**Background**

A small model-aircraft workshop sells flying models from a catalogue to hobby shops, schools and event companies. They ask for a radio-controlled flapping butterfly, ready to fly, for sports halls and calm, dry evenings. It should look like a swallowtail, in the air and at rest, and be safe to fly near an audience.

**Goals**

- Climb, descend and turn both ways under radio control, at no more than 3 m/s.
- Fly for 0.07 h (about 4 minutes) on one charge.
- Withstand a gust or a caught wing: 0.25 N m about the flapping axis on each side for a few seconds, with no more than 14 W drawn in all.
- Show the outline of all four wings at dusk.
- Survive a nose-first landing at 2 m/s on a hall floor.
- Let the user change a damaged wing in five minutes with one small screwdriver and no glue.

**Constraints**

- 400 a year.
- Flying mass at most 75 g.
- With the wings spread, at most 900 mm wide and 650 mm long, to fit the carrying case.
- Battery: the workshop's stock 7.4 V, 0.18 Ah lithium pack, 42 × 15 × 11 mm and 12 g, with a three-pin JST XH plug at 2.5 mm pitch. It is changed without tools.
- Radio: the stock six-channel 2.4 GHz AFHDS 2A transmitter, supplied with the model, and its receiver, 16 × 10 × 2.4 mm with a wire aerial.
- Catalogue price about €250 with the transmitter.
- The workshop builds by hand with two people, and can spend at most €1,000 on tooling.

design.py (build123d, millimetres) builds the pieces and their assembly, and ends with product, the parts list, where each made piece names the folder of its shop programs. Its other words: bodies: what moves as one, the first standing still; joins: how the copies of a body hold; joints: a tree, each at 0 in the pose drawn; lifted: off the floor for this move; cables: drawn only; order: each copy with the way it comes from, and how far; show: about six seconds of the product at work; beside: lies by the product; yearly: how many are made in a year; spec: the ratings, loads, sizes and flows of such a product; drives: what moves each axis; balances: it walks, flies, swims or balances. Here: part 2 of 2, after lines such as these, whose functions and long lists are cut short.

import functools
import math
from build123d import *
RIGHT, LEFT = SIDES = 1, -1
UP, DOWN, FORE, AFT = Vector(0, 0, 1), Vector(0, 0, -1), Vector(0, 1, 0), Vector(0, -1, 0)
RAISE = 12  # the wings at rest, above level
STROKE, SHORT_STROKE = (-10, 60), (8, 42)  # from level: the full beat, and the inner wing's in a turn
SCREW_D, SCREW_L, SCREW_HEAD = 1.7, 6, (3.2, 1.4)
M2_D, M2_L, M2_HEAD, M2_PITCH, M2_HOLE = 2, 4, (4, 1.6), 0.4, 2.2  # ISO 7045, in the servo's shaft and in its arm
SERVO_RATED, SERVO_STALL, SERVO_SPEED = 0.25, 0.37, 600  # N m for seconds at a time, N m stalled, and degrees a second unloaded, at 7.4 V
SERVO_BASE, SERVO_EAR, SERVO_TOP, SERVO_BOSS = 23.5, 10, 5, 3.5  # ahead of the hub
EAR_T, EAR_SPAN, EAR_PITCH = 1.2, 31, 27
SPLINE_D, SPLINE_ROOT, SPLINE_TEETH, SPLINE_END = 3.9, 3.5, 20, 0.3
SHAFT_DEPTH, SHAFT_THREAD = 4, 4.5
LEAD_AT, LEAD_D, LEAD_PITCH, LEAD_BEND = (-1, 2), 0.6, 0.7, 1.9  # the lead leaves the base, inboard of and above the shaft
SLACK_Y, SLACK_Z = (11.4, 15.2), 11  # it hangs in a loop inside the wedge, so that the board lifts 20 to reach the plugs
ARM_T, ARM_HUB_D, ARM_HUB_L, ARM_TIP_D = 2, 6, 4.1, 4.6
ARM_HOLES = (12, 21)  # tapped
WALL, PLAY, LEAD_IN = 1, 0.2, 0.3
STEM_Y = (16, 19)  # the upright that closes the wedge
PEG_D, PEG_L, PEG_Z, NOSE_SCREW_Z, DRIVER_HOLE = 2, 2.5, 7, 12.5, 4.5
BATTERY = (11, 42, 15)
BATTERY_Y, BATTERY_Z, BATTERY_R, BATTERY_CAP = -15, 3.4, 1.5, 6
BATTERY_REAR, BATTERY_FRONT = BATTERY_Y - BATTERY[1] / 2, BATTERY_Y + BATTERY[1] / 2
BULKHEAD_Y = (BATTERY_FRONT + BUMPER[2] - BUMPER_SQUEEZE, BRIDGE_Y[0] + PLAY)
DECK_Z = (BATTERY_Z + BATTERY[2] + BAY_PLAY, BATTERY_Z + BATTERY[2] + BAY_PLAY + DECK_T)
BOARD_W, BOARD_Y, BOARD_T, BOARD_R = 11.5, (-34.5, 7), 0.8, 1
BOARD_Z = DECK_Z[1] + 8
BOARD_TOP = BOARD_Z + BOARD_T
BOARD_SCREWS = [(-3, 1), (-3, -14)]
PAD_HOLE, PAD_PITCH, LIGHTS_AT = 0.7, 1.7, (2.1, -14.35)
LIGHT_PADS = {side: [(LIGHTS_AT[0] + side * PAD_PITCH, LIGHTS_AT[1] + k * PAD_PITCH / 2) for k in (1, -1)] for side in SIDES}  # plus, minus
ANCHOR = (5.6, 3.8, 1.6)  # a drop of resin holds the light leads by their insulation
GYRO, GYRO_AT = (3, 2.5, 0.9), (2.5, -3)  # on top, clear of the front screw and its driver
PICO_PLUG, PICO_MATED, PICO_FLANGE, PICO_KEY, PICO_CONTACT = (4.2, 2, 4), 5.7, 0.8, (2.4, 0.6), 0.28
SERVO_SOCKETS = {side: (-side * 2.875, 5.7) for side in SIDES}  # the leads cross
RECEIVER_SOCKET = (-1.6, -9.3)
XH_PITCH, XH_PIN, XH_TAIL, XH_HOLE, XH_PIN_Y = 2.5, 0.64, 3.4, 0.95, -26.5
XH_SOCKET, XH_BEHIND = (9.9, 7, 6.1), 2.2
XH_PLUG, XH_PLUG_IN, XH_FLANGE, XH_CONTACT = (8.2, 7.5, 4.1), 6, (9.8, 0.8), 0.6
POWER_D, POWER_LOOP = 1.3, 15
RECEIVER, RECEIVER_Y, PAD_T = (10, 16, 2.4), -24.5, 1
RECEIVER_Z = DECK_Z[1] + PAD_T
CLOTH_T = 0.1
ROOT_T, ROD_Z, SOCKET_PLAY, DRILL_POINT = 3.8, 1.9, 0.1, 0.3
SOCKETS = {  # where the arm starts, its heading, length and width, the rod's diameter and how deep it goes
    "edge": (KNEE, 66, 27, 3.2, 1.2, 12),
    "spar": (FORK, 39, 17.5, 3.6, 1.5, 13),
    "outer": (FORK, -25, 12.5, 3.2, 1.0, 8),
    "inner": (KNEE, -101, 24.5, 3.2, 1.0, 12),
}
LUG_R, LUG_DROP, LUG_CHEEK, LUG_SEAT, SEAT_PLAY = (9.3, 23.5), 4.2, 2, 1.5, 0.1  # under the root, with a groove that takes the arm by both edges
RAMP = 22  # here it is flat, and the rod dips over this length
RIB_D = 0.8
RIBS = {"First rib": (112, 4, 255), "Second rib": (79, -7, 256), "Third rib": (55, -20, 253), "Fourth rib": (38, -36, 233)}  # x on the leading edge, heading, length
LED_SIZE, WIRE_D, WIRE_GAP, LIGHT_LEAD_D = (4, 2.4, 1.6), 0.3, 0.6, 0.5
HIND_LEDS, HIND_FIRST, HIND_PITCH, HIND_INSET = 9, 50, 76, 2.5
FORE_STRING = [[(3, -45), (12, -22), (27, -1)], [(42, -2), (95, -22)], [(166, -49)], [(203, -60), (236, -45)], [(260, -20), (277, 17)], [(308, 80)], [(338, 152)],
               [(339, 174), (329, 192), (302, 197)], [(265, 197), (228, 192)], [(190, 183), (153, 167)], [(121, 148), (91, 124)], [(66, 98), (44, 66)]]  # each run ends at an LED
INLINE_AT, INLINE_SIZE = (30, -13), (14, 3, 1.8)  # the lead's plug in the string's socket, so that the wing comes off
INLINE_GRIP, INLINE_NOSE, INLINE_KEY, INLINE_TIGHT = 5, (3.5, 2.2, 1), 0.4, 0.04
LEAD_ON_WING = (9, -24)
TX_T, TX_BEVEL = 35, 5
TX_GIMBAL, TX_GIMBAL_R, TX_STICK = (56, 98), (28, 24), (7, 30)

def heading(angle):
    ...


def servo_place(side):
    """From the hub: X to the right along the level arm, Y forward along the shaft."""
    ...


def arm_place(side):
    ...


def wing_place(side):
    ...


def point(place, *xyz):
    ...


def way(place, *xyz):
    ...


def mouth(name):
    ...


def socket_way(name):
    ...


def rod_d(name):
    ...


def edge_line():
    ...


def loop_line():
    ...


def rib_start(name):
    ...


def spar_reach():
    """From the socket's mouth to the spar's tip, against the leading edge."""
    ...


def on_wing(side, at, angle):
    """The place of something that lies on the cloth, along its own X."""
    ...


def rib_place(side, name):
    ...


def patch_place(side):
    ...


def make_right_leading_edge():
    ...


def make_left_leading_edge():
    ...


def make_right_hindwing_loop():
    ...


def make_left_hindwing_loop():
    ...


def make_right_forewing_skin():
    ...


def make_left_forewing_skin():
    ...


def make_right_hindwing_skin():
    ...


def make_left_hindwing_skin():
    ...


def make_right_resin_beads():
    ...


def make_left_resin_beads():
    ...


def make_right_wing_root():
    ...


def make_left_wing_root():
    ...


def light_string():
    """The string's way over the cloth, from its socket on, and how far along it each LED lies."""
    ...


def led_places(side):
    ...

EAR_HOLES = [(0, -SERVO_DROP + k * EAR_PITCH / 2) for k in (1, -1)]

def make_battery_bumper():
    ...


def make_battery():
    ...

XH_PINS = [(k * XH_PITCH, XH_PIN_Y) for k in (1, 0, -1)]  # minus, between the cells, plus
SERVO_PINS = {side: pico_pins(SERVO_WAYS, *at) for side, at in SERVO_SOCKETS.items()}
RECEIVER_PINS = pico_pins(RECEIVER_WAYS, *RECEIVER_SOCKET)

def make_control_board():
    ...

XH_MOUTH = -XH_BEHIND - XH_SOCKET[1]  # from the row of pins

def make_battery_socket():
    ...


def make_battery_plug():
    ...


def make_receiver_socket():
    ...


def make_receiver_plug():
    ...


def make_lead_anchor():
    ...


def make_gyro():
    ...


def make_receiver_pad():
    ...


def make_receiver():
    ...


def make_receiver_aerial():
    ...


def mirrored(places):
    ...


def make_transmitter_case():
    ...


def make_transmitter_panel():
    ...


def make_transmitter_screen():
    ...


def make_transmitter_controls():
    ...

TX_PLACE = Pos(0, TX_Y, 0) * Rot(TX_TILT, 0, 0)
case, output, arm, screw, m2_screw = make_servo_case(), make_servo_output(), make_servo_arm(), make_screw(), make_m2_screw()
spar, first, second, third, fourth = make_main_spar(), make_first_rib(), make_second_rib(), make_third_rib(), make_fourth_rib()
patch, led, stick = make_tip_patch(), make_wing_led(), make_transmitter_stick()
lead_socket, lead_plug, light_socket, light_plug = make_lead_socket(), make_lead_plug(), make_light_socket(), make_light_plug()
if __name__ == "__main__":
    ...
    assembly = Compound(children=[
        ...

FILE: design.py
        Pos(0, BULKHEAD_Y[0], BATTERY_Z + BATTERY[2] / 2) * Rot(90, 0, 0) * make_battery_bumper(),  # Battery bumper-1
        Pos(0, BATTERY_Y, BATTERY_Z + BATTERY[2] / 2) * make_battery(),  # Battery-1
        Pos(0, 0, BOARD_Z) * make_control_board(),  # Control board-1
        Pos(0, XH_PIN_Y, BOARD_TOP) * make_battery_socket(),  # Battery socket-1
        Pos(0, XH_PIN_Y + XH_MOUTH, BOARD_TOP + XH_SOCKET[2] / 2) * make_battery_plug(),  # Battery plug-1
        *[Pos(x, y, BOARD_Z) * lead_socket for x, y in SERVO_SOCKETS.values()],  # Lead socket
        *[Pos(x, y, BOARD_Z - PICO_MATED) * lead_plug for x, y in SERVO_SOCKETS.values()],  # Lead plug
        Pos(*RECEIVER_SOCKET, BOARD_Z) * make_receiver_socket(),  # Receiver socket-1
        Pos(*RECEIVER_SOCKET, BOARD_Z - PICO_MATED) * make_receiver_plug(),  # Receiver plug-1
        Pos(*LIGHTS_AT, BOARD_TOP) * make_lead_anchor(),  # Lead anchor-1
        Pos(*GYRO_AT, BOARD_TOP) * make_gyro(),  # Gyro-1
        Pos(0, RECEIVER_Y, DECK_Z[1]) * make_receiver_pad(),  # Receiver pad-1
        Pos(0, RECEIVER_Y, RECEIVER_Z) * make_receiver(),  # Receiver-1
        Pos(0, RECEIVER_Y, RECEIVER_Z) * make_receiver_aerial(),  # Receiver aerial-1
        *[servo_place(side) * case for side in SIDES],  # Servo case
        *[arm_place(side) * output for side in SIDES],  # Servo output
        *[arm_place(side) * arm for side in SIDES],  # Servo arm
        *[arm_place(side) * Pos(0, -ARM_T / 2, 0) * Rot(90, 0, 0) * m2_screw for side in SIDES],  # Centre screw, thread lock
        *[arm_place(side) * Pos(r, ARM_T / 2 + LUG_CHEEK, 0) * Rot(-90, 0, 0) * m2_screw for side in SIDES for r in ARM_HOLES],  # Wing screw, thread lock
        *[servo_place(side) * Pos(x, SERVO_EAR - EAR_T, z) * Rot(90, 0, 0) * screw for side in SIDES for x, z in EAR_HOLES],  # Screw
        *[Pos(x, y, BOARD_TOP) * screw for x, y in BOARD_SCREWS],  # Screw
        Pos(0, STEM_Y[0] + WALL, NOSE_SCREW_Z) * Rot(90, 0, 0) * screw,  # Screw-7
        wing_place(RIGHT) * make_right_wing_root(),  # Right wing root-1
        wing_place(LEFT) * make_left_wing_root(),  # Left wing root-1
        wing_place(RIGHT) * make_right_forewing_skin(),  # Right forewing skin-1
        wing_place(LEFT) * make_left_forewing_skin(),  # Left forewing skin-1
        wing_place(RIGHT) * make_right_hindwing_skin(),  # Right hindwing skin-1
        wing_place(LEFT) * make_left_hindwing_skin(),  # Left hindwing skin-1
        wing_place(RIGHT) * make_right_leading_edge(),  # Right leading edge-1
        wing_place(LEFT) * make_left_leading_edge(),  # Left leading edge-1
        wing_place(RIGHT) * make_right_hindwing_loop(),  # Right hindwing loop-1
        wing_place(LEFT) * make_left_hindwing_loop(),  # Left hindwing loop-1
        *[on_wing(side, mouth("spar"), SOCKETS["spar"][1]) * spar for side in SIDES],  # Main spar
        *[rib_place(side, "First rib") * first for side in SIDES],  # First rib
        *[rib_place(side, "Second rib") * second for side in SIDES],  # Second rib
        *[rib_place(side, "Third rib") * third for side in SIDES],  # Third rib
        *[rib_place(side, "Fourth rib") * fourth for side in SIDES],  # Fourth rib
        wing_place(RIGHT) * make_right_resin_beads(),  # Right resin beads-1
        wing_place(LEFT) * make_left_resin_beads(),  # Left resin beads-1
        *[on_wing(side, Vector(INLINE_AT), SOCKETS["outer"][1]) * light_socket for side in SIDES],  # Light socket
        *[on_wing(side, Vector(INLINE_AT), SOCKETS["outer"][1]) * light_plug for side in SIDES],  # Light plug
        *[patch_place(side) * patch for side in SIDES],  # Tip patch
        *[place * led for side in SIDES for place in led_places(side)],  # Wing LED
        TX_PLACE * make_transmitter_case(),  # Transmitter case-1
        TX_PLACE * make_transmitter_panel(),  # Transmitter panel-1
        TX_PLACE * make_transmitter_screen(),  # Transmitter screen-1
        TX_PLACE * make_transmitter_controls(),  # Transmitter controls-1
        *[TX_PLACE * Pos(x, y, TX_T + 4) * stick for x, y in mirrored([TX_GIMBAL])],  # Transmitter stick
    ])


# ---------------------------------------------------------------- product

HAND = {RIGHT: "Right", LEFT: "Left"}
WING = {RIGHT: "right wing", LEFT: "left wing"}
FLAP = {RIGHT: "right flap", LEFT: "left flap"}


def copies(piece, side, each=1, after=0):
    """The copies of a piece that both sides share; the right side's come first."""
    return [f"{piece}-{after + k + 1 + each * (side == LEFT)}" for k in range(each)]


def one(piece, side):
    return copies(piece, side)[0]


def own(piece, side):
    return f"{HAND[side]} {piece}-1"


def ribs(side):
    return [one(name, side) for name in RIBS]


def leds(side):
    return copies("Wing LED", side, HIND_LEDS + len(FORE_STRING))


def wing_screws(side):
    return copies("Wing screw, thread lock", side, len(ARM_HOLES))


def wing_copies(side):
    return [*(own(piece, side) for piece in ("wing root", "forewing skin", "hindwing skin", "leading edge", "hindwing loop", "resin beads")),
            *(one(piece, side) for piece in ("Servo output", "Servo arm", "Centre screw, thread lock", "Main spar", "Tip patch", "Light socket", "Light plug")), *wing_screws(side), *ribs(side), *leds(side)]


def wing_joins(side):
    root, fore, hind, edge, loop, beads = (own(piece, side) for piece in ("wing root", "forewing skin", "hindwing skin", "leading edge", "hindwing loop", "resin beads"))
    spar, patch = one("Main spar", side), one("Tip patch", side)
    pairs = [(piece, root) for piece in (spar, edge, loop, fore, hind)]
    pairs += [(piece, patch) for piece in (spar, edge)]
    pairs += [(piece, beads) for piece in (spar, edge, *ribs(side))]
    pairs += [(piece, fore) for piece in (spar, edge, patch, beads, *ribs(side), *leds(side)[HIND_LEDS:])]
    pairs += [(piece, hind) for piece in (loop, one("Light socket", side), *leds(side)[:HIND_LEDS])]
    return [*([a, b, "glue"] for a, b in pairs), [one("Light plug", side), one("Light socket", side), "press"]]


def put(what, direction, travel):
    return {"put": [what] if isinstance(what, str) else what, "from": direction, "travel": travel}


def wing_steps(side):
    up = way(wing_place(side), 0, 0, 1)
    along = {name: way(wing_place(side), side * socket_way(name).X, socket_way(name).Y, 0) for name in SOCKETS}
    return [{"put": [own("wing root", side)]},
            put(one("Main spar", side), along["spar"], 30),
            put(own("leading edge", side), along["edge"], 30),  # it goes in straight, and is then sprung to its curve on the jig
            {"put": [own("hindwing loop", side)], "in_place": "threaded"},  # a straight rod, sprung round until both ends enter their sockets
            put(one("Tip patch", side), -up, 20),
            put(own("forewing skin", side), -up, 20),
            put(own("hindwing skin", side), -up, 20),
            put(ribs(side), up, 20),
            {"put": [own("resin beads", side)], "in_place": "poured"},
            put([one("Light socket", side), *leds(side)], up, 20)]


def servo_steps(side):
    behind = way(servo_place(side), 0, -1, 0)
    return [put([one("Servo case", side), one("Servo output", side)], behind, 30), put(copies("Screw", side, 2), behind, 20)]


def arm_steps(side):
    """With the servo centred and no wing in the driver's way."""
    behind = way(servo_place(side), 0, -1, 0)
    return [put(one("Servo arm", side), behind, 10), put(one("Centre screw, thread lock", side), behind, 10)]


def mounting_steps(side):
    """The wing comes down ahead of the arm and is drawn back onto it; its screws are driven from the front, past the nose."""
    ahead, up = way(servo_place(side), 0, 1, 0), way(wing_place(side), 0, 0, 1)
    inboard = way(on_wing(side, Vector(INLINE_AT), SOCKETS["outer"][1]), -1, 0, 0)
    return [{"group": WING[side], "steps": wing_steps(side)}, {"put": ["@" + WING[side]], "path": [ahead * ARM_T, up * 30]}, put(wing_screws(side), ahead, 20),
            {"put": [one("Light plug", side)], "path": [inboard * (INLINE_NOSE[0] + WALL), up * 20]}]


def board_steps():
    """All soldering is done here, on the bench; the servos and the receiver are plugged in while the board is held over its seat."""
    return [{"put": ["Control board-1"]}, put("Gyro-1", UP, 15), put("Battery socket-1", UP, 15), *(put(socket, DOWN, 15) for socket in LEAD_SOCKET_COPIES),
            {"put": ["Lead anchor-1"], "in_place": "poured"}, *(put(plug, DOWN, 15) for plug in LEAD_PLUG_COPIES)]


def wire(d, colour, *through):
    return {"d": d, "finish": f"{colour} plastic", "through": [[body, Vector(at), Vector(along).normalized()] for body, at, along in through]}


def battery_leads():
    plug_y, plug_z = XH_PIN_Y + XH_MOUTH + XH_PLUG_IN - XH_PLUG[1], BOARD_TOP + XH_SOCKET[2] / 2
    pack_y, pack_z = BATTERY_REAR, BATTERY_Z + BATTERY[2] / 2
    return [wire(POWER_D, colour, ("body", (x, plug_y, plug_z), AFT), ("body", (x * 0.7, plug_y - 5, plug_z), AFT), ("body", (x * 0.6, plug_y - POWER_LOOP, (plug_z + pack_z) / 2), DOWN),
                 ("body", (x * 0.7, plug_y - 5, pack_z), FORE), ("body", (x, pack_y, pack_z), FORE)) for (x, _), colour in zip(XH_PINS, ("black", "blue", "red"))]


def from_plug(x, y):
    """A wire leaves its plug downward, and turns forward over the deck."""
    z = BOARD_Z - PICO_MATED
    return ("body", (x, y, z), DOWN), ("body", (x, y + LEAD_BEND, z - LEAD_BEND), FORE)


def servo_leads(side):
    """From the plug under the board, through a slack loop in the wedge, across the nose (the right one over the left) and into the servo's base."""
    leads, (down, up), low = [], SLACK_Y, BOARD_Z - PICO_MATED - LEAD_BEND
    for k, ((x, y), colour) in enumerate(zip(SERVO_PINS[side], ("brown", "red", "orange"))):
        end = point(servo_place(side), side * LEAD_AT[0], SERVO_BASE, LEAD_AT[1] + (k - 1) * LEAD_PITCH)
        inside = -side * 2 * LEAD_PITCH + (k - 1) * LEAD_PITCH
        leads.append(wire(LEAD_D, colour, *from_plug(x, y), ("body", (x, down - LEAD_BEND, low + LEAD_IN), FORE), ("body", (x, down, low + LEAD_IN - LEAD_BEND), DOWN),
                          ("body", (inside, down, SLACK_Z), DOWN), ("body", (inside, (down + up) / 2, SLACK_Z - LEAD_BEND), FORE), ("body", (inside, up, SLACK_Z), UP), ("body", (inside, up, DECK_Z[1]), UP),
                          ("body", (-side * 1.2, STEM_Y[1], end.Z + side * 1.1), FORE), ("body", (side * 3.2, end.Y + 2.7, end.Z + side * 0.6), (side, 0, -0.15 * side)),
                          ("body", end, way(servo_place(side), 0, -1, 0))))
    return leads


def receiver_leads():
    """From the plug, whose third way is empty, in a slack turn on the deck, and back past the rear post."""
    leads, low = [], BOARD_Z - PICO_MATED - LEAD_BEND
    for k, ((x, y), colour) in enumerate(zip((*RECEIVER_PINS[:2], RECEIVER_PINS[-1]), ("black", "red", "white"))):
        back, turn = RECEIVER[0] / 2 - (k + 0.5) * WIRE_GAP, y + 2 * LEAD_BEND
        leads.append(wire(LIGHT_LEAD_D, colour, *from_plug(x, y), ("body", (x, turn, low), FORE), ("body", ((x + back) / 2, turn + (back - x) / 2, low), (1, 0, 0)), ("body", (back, turn, low), AFT),
                          ("body", (back, RECEIVER_Y + RECEIVER[1] / 2, RECEIVER_Z + BOARD_T / 2), AFT)))
    return leads


def on_cloth(side, at, along, aside, z):
    """A wire's point on a wing, set aside from the middle of its pair."""
    at = at + UP.cross(along) * aside
    return WING[side], point(wing_place(side), side * at.X, at.Y, z), way(wing_place(side), side * along.X, along.Y, 0)


def light_leads(side):
    """From the board, through the anchor and in a slack arch to the plug on the wing, close to its axis."""
    return [wire(LIGHT_LEAD_D, colour, ("body", (x, y, BOARD_TOP), UP), ("body", (x, y, BOARD_TOP + ANCHOR[2]), UP), ("body", (x + side * 6, y - 5 - k * WIRE_GAP, BOARD_TOP + 10), (side, -0.6, 0)),
                 on_cloth(side, Vector(LEAD_ON_WING), heading(15), (0.5 - k) * WIRE_GAP, ROOT_T / 2),
                 on_cloth(side, Vector(INLINE_AT) - socket_way("outer") * 4, heading(0), (0.5 - k) * WIRE_GAP, ROOT_T / 2),
                 on_cloth(side, Vector(INLINE_AT), socket_way("outer"), (0.5 - k) * WIRE_GAP, INLINE_SIZE[2] / 2))
            for k, ((x, y), colour) in enumerate(zip(LIGHT_PADS[side], ("red", "black")))]


@functools.cache
def string_runs():
    """The wire between one LED and the next, as (station, height): on the cloth, and over each rod that it crosses."""
    line, stations = light_string()
    rods = [(rib_start(name), heading(angle), length, RIB_D) for name, (_, angle, length) in RIBS.items()]
    rods += [(mouth("spar"), socket_way("spar"), spar_reach(), rod_d("spar") + CLOTH_T), (mouth("outer"), socket_way("outer"), RAMP / 2, ROD_Z + rod_d("outer") / 2)]
    hops = [(line.param_at_point(crossing), top + WIRE_D) for start, along, length, top in rods
            for crossing in line.find_intersection_points(Edge.make_line(start, start + along * length))]
    half, runs = LED_SIZE[0] / 2 / line.length, []
    for u0, u1 in zip([0, *(u + half for u in stations)], (u - half for u in stations)):
        over = [hop for hop in hops if u0 < hop[0] < u1]
        flat = [(u0 + (u1 - u0) * k / 5, WIRE_D) for k in range(1, 5)]
        runs.append([(u0, 2 * WIRE_D), *sorted(over + [p for p in flat if all(abs(p[0] - u) > 3 * half for u, _ in over)]), (u1, 2 * WIRE_D)])
    return runs


def string_wires(side):
    line = light_string()[0]
    return [{**wire(WIRE_D, "", *(on_cloth(side, line @ u, line % u, pole * WIRE_GAP / 2, z) for u, z in run)), "finish": "copper"} for run in string_runs() for pole in (1, -1)]


def swing(right, left, seconds):
    """Both wings to these angles above level."""
    return {"move": {FLAP[RIGHT]: right - RAISE, FLAP[LEFT]: left - RAISE}, "seconds": seconds}


def beats(count, right=STROKE, left=STROKE, hertz=2):
    return [swing(right[end], left[end], 0.5 / hertz) for _ in range(count) for end in (1, 0)]


SERVO = "slim digital hobby servo 9 g, 180 deg, 7.4 V 1.2 A, 0.37 N m, coreless motor, steel gears, ball bearings, potentiometer"
RADIO = "radio transmitter, 6 channels, 2.4 GHz AFHDS 2A"
RECEIVER_UNIT = "micro radio receiver 2.4 GHz AFHDS 2A, 5 V 30 mA, 3.3 V serial output, wire aerial"
LEAD_SOCKET_COPIES, LEAD_PLUG_COPIES = ([*(one(f"Lead {half}", side) for side in SIDES), f"Receiver {half}-1"] for half in ("socket", "plug"))
CLOTH, PRINTED = {"material": "fabric", "finish": "#d283b8 fabric"}, {"material": "PA12", "finish": "black plastic"}
TRANSMITTER = ["Transmitter case-1", "Transmitter panel-1", "Transmitter screen-1", "Transmitter controls-1", "Transmitter stick-1", "Transmitter stick-2"]


CARBON, CARBON_DENSITY = {"material": "carbon fibre", "finish": "black plastic"}, 1.55e-3


def carbon(d, length):
    return {"bought": f"pultruded carbon rod {d:g} mm, cut to {length:.0f}", **CARBON, "grams": round(math.pi * d * d / 4 * length * CARBON_DENSITY, 2), "flexible": True}


product = {
    "name": "Remote-control flapping butterfly",
    "yearly": 400,
    "pieces": {
        "Servo frame": {"folder": "servo_frame", **PRINTED},
        "Nose guard": {"folder": "nose_guard", **PRINTED},
        "Right wing root": {"folder": "right_wing_root", **PRINTED},
        "Left wing root": {"folder": "left_wing_root", **PRINTED},
        "Right forewing skin": {"folder": "right_forewing_skin", **CLOTH},
        "Left forewing skin": {"folder": "left_forewing_skin", **CLOTH},
        "Right hindwing skin": {"folder": "right_hindwing_skin", **CLOTH},
        "Left hindwing skin": {"folder": "left_hindwing_skin", **CLOTH},
        "Tip patch": {"folder": "tip_patch", **CLOTH},
        "Receiver pad": {"folder": "receiver_pad", "material": "foam", "finish": "black foam"},
        "Battery bumper": {"folder": "battery_bumper", "material": "foam", "finish": "black foam"},
        "Control board": {"folder": "control_board", "material": "FR4", "finish": "black plastic"},
        "Main spar": carbon(rod_d("spar"), SOCKETS["spar"][5] + spar_reach()),
        **{name: carbon(RIB_D, length) for name, (_, _, length) in RIBS.items()},
        **{f"{HAND[side]} leading edge": carbon(rod_d("edge"), SOCKETS["edge"][5] + edge_line().length) for side in SIDES},
        **{f"{HAND[side]} hindwing loop": carbon(rod_d("outer"), SOCKETS["outer"][5] + loop_line().length + SOCKETS["inner"][5]) for side in SIDES},
        **{f"{HAND[side]} resin beads": {"bought": "clear light-curing resin, nine drops", "material": "resin", "finish": "clear", "grams": 0.2} for side in SIDES},
        "Lead anchor": {"bought": "black potting resin, one drop", "material": "resin", "finish": "black plastic", "grams": 0.03},
        "Gyro": {"bought": "three-axis gyro and accelerometer chip, 3.3 V 1 mA, 3 x 2.5 mm", "material": "resin", "finish": "black plastic", "grams": 0.02},
        "Servo case": {"bought": SERVO, "material": "aluminium", "finish": "#3a3c44 paint", "grams": 8.2},
        "Servo output": {"bought": SERVO, "material": "steel", "finish": "steel", "grams": 0.6,
                         "threads": [{"male": False, "d": M2_D, "pitch": M2_PITCH, "from": [0, SPLINE_END, 0], "to": [0, SPLINE_END + SHAFT_THREAD, 0]}]},
        "Servo arm": {"bought": "anodised aluminium servo horn, 20 teeth on 3.9 mm, two M2 holes", "material": "aluminium 6061-T6", "finish": "black paint", "grams": 0.8,
                      "threads": [{"male": False, "d": M2_D, "pitch": M2_PITCH, "from": [r, ARM_T / 2, 0], "to": [r, -ARM_T / 2, 0]} for r in ARM_HOLES]},
        "Centre screw, thread lock": {"bought": "ISO7045 M2x4", "finish": "blackened steel"},
        "Wing screw, thread lock": {"bought": "ISO7045 M2x4", "finish": "blackened steel"},
        "Screw": {"bought": f"TAPPING {SCREW_D}x{SCREW_L}"},
        "Battery": {"bought": "lithium polymer battery pack 2S, 7.4 V, 0.18 Ah, 30 C, with leads", "material": "lithium polymer", "finish": "#b8bcc2 plastic", "grams": 12},
        "Battery socket": {"bought": "JST S3B-XH-A socket, 3 pins, 3 A", "material": "PA6", "finish": "white plastic", "grams": 0.4},
        "Battery plug": {"bought": "JST XHP-3 plug, 3 A", "material": "PA6", "finish": "white plastic", "grams": 0.3},
        "Lead socket": {"bought": "Molex PicoBlade 53047-0310 socket, 3 pins, 2 A", "material": "PA6", "finish": "#e8e2d0 plastic", "grams": 0.08},
        "Lead plug": {"bought": "Molex PicoBlade 51021-0300 plug, 2 A on 28 AWG", "material": "PA6", "finish": "#e8e2d0 plastic", "grams": 0.05},
        "Receiver socket": {"bought": "Molex PicoBlade 53047-0410 socket, 4 pins, 1 A", "material": "PA6", "finish": "#e8e2d0 plastic", "grams": 0.1},
        "Receiver plug": {"bought": "Molex PicoBlade 51021-0400 plug, 4 pins, 1 A", "material": "PA6", "finish": "#e8e2d0 plastic", "grams": 0.06},
        "Receiver": {"bought": RECEIVER_UNIT, "material": "FR4", "finish": "#1d4a2e plastic", "grams": 0.95},
        "Receiver aerial": {"bought": RECEIVER_UNIT, "material": "copper in PTFE", "finish": "#cfd1d2 plastic", "grams": 0.05},
        "Wing LED": {"bought": "white chip LED in resin, 2 mA, of a 5 V light string", "material": "resin", "finish": "white plastic", "grams": 0.02},
        "Light socket": {"bought": "micro in-line socket, 2 poles, keyed, 0.5 A", "material": "PA6", "finish": "black plastic", "grams": 0.06},
        "Light plug": {"bought": "micro in-line plug, 2 poles, keyed, 0.5 A", "material": "PA6", "finish": "black plastic", "grams": 0.04},
        "Transmitter case": {"bought": RADIO, "material": "ABS", "finish": "black plastic", "grams": 350},
        "Transmitter panel": {"bought": RADIO, "material": "ABS", "finish": "#a9adb2 plastic", "grams": 6},
        "Transmitter screen": {"bought": RADIO, "material": "acrylic", "finish": "#3f6650 plastic", "grams": 12},
        "Transmitter controls": {"bought": RADIO, "material": "ABS", "finish": "#e4e6e8 plastic", "grams": 20},
        "Transmitter stick": {"bought": RADIO, "material": "aluminium", "finish": "#a3184f paint", "grams": 2},
    },
    "bodies": {"body": ["Servo frame-1"], **{WING[side]: wing_copies(side) for side in SIDES}},
    "joins": [["Battery bumper-1", "Servo frame-1", "glue"], ["Battery-1", "Servo frame-1", "snap"],
              ["Receiver pad-1", "Servo frame-1", "glue"], ["Receiver-1", "Receiver pad-1", "glue"], ["Receiver aerial-1", "Receiver-1", "solder"], ["Lead anchor-1", "Control board-1", "glue"],
              *([part, "Control board-1", "solder"] for part in ("Gyro-1", "Battery socket-1", *LEAD_SOCKET_COPIES)),
              # Each plug holds by friction and a detent, and is pulled by hand
              ["Battery plug-1", "Battery socket-1", "press"], *([plug, socket, "press"] for plug, socket in zip(LEAD_PLUG_COPIES, LEAD_SOCKET_COPIES)),
              *wing_joins(RIGHT), *wing_joins(LEFT)],
    # The wings go through their stroke in the air. The whole 70 degrees run at up to 2 Hz; 5 Hz takes a stroke of 14.
    "joints": [{"name": FLAP[side], "type": "hinge", "on": "body", "moves": WING[side], "at": servo_place(side).position, "axis": way(servo_place(side), 0, -side, 0),
                "range": [end - RAISE for end in STROKE], "lifted": True} for side in SIDES],
    "drives": [{"joint": FLAP[side], "by": [one("Servo case", side), one("Servo output", side)], "rated": SERVO_RATED, "peak": SERVO_STALL, "speed": SERVO_SPEED, "brake": False} for side in SIDES],
    # Rails: the pack's 7.4 V (charged to 8.0, 2.5 A at stall) comes in by J1 on 24 AWG and through the 3.5 A fuse F1. Its middle lead serves only the charger.
    # U2 steps it down to 5 V, 0.09 A, and U3 to 3.3 V, 6 mA for the amplifier U4, the gyro U5 and the controller U1, which so reads the receiver at its own level.
    # Right servo: 7.4 V, 1.2 A from Q2 and its pulse from U1, by the plug in J2 on 28 AWG; left servo likewise by J3. Each has its own bridge and potentiometer, and no brake.
    # U1 reads their current at the shunt R15, through U4 at 1 V an ampere: it shortens the stroke above 0.4 A a servo, taken over 5 s, and opens Q2 when a wing stays blocked for 0.5 s.
    # Lights: 5 V, 23 mA a wing through R7 and R8, switched by Q1, by J4 and J5 and a plug on each wing. Receiver: 5 V, 30 mA and its serial line to U1, by the four-way plug in J6.
    # Pitch: U1 reads the gyro U5 and shifts both stroke centres against pitching.
    # Flat pack: below 6.6 V, taken over 2 s, U1 blinks the lights and eases the beat, with the steering alive. U2 shuts off only at 5.1 V, for a pack left plugged in.
    # Stop: the transmitter's arming switch or SW1 opens Q2, which cuts both drives; the battery's plug is then pulled.
    "cables": [*battery_leads(), *receiver_leads(), *(cable for side in SIDES for cable in (*servo_leads(side), *light_leads(side), *string_wires(side)))],
    "balances": True,  # it flies, steadied by the V of its wings, the gyro and the pilot; on the ground it rests on its belly
    "beside": TRANSMITTER,
    "order": [{"put": ["Servo frame-1"]}, *servo_steps(RIGHT), *servo_steps(LEFT), put("Nose guard-1", FORE, 20), put("Screw-7", AFT, 70), put("Battery bumper-1", AFT, 60),
              put("Receiver pad-1", UP, 20), put(["Receiver-1", "Receiver aerial-1"], UP, 20),
              {"group": "board", "steps": board_steps()}, put("@board", UP, 25), put(["Screw-5", "Screw-6"], UP, 20),
              *arm_steps(RIGHT), *arm_steps(LEFT), *mounting_steps(RIGHT), *mounting_steps(LEFT),
              put("Battery-1", AFT, 55), put("Battery plug-1", AFT, 15), put(TRANSMITTER, FORE, 250)],
    "show": [{"light": True, "seconds": 0.4}, *beats(4), *beats(3, right=SHORT_STROKE), *beats(3, left=SHORT_STROKE), swing(RAISE, RAISE, 0.6)],
    # The load and the watts are those of a gust or a caught wing, for a moment; the steady beat takes less than half of either
    "spec": {"grams": 64, "volts": 7.4, "watts": 14, "run_hours": 0.07, "loads": [{"joint": FLAP[side], "newton_metres": SERVO_RATED} for side in SIDES]},
}
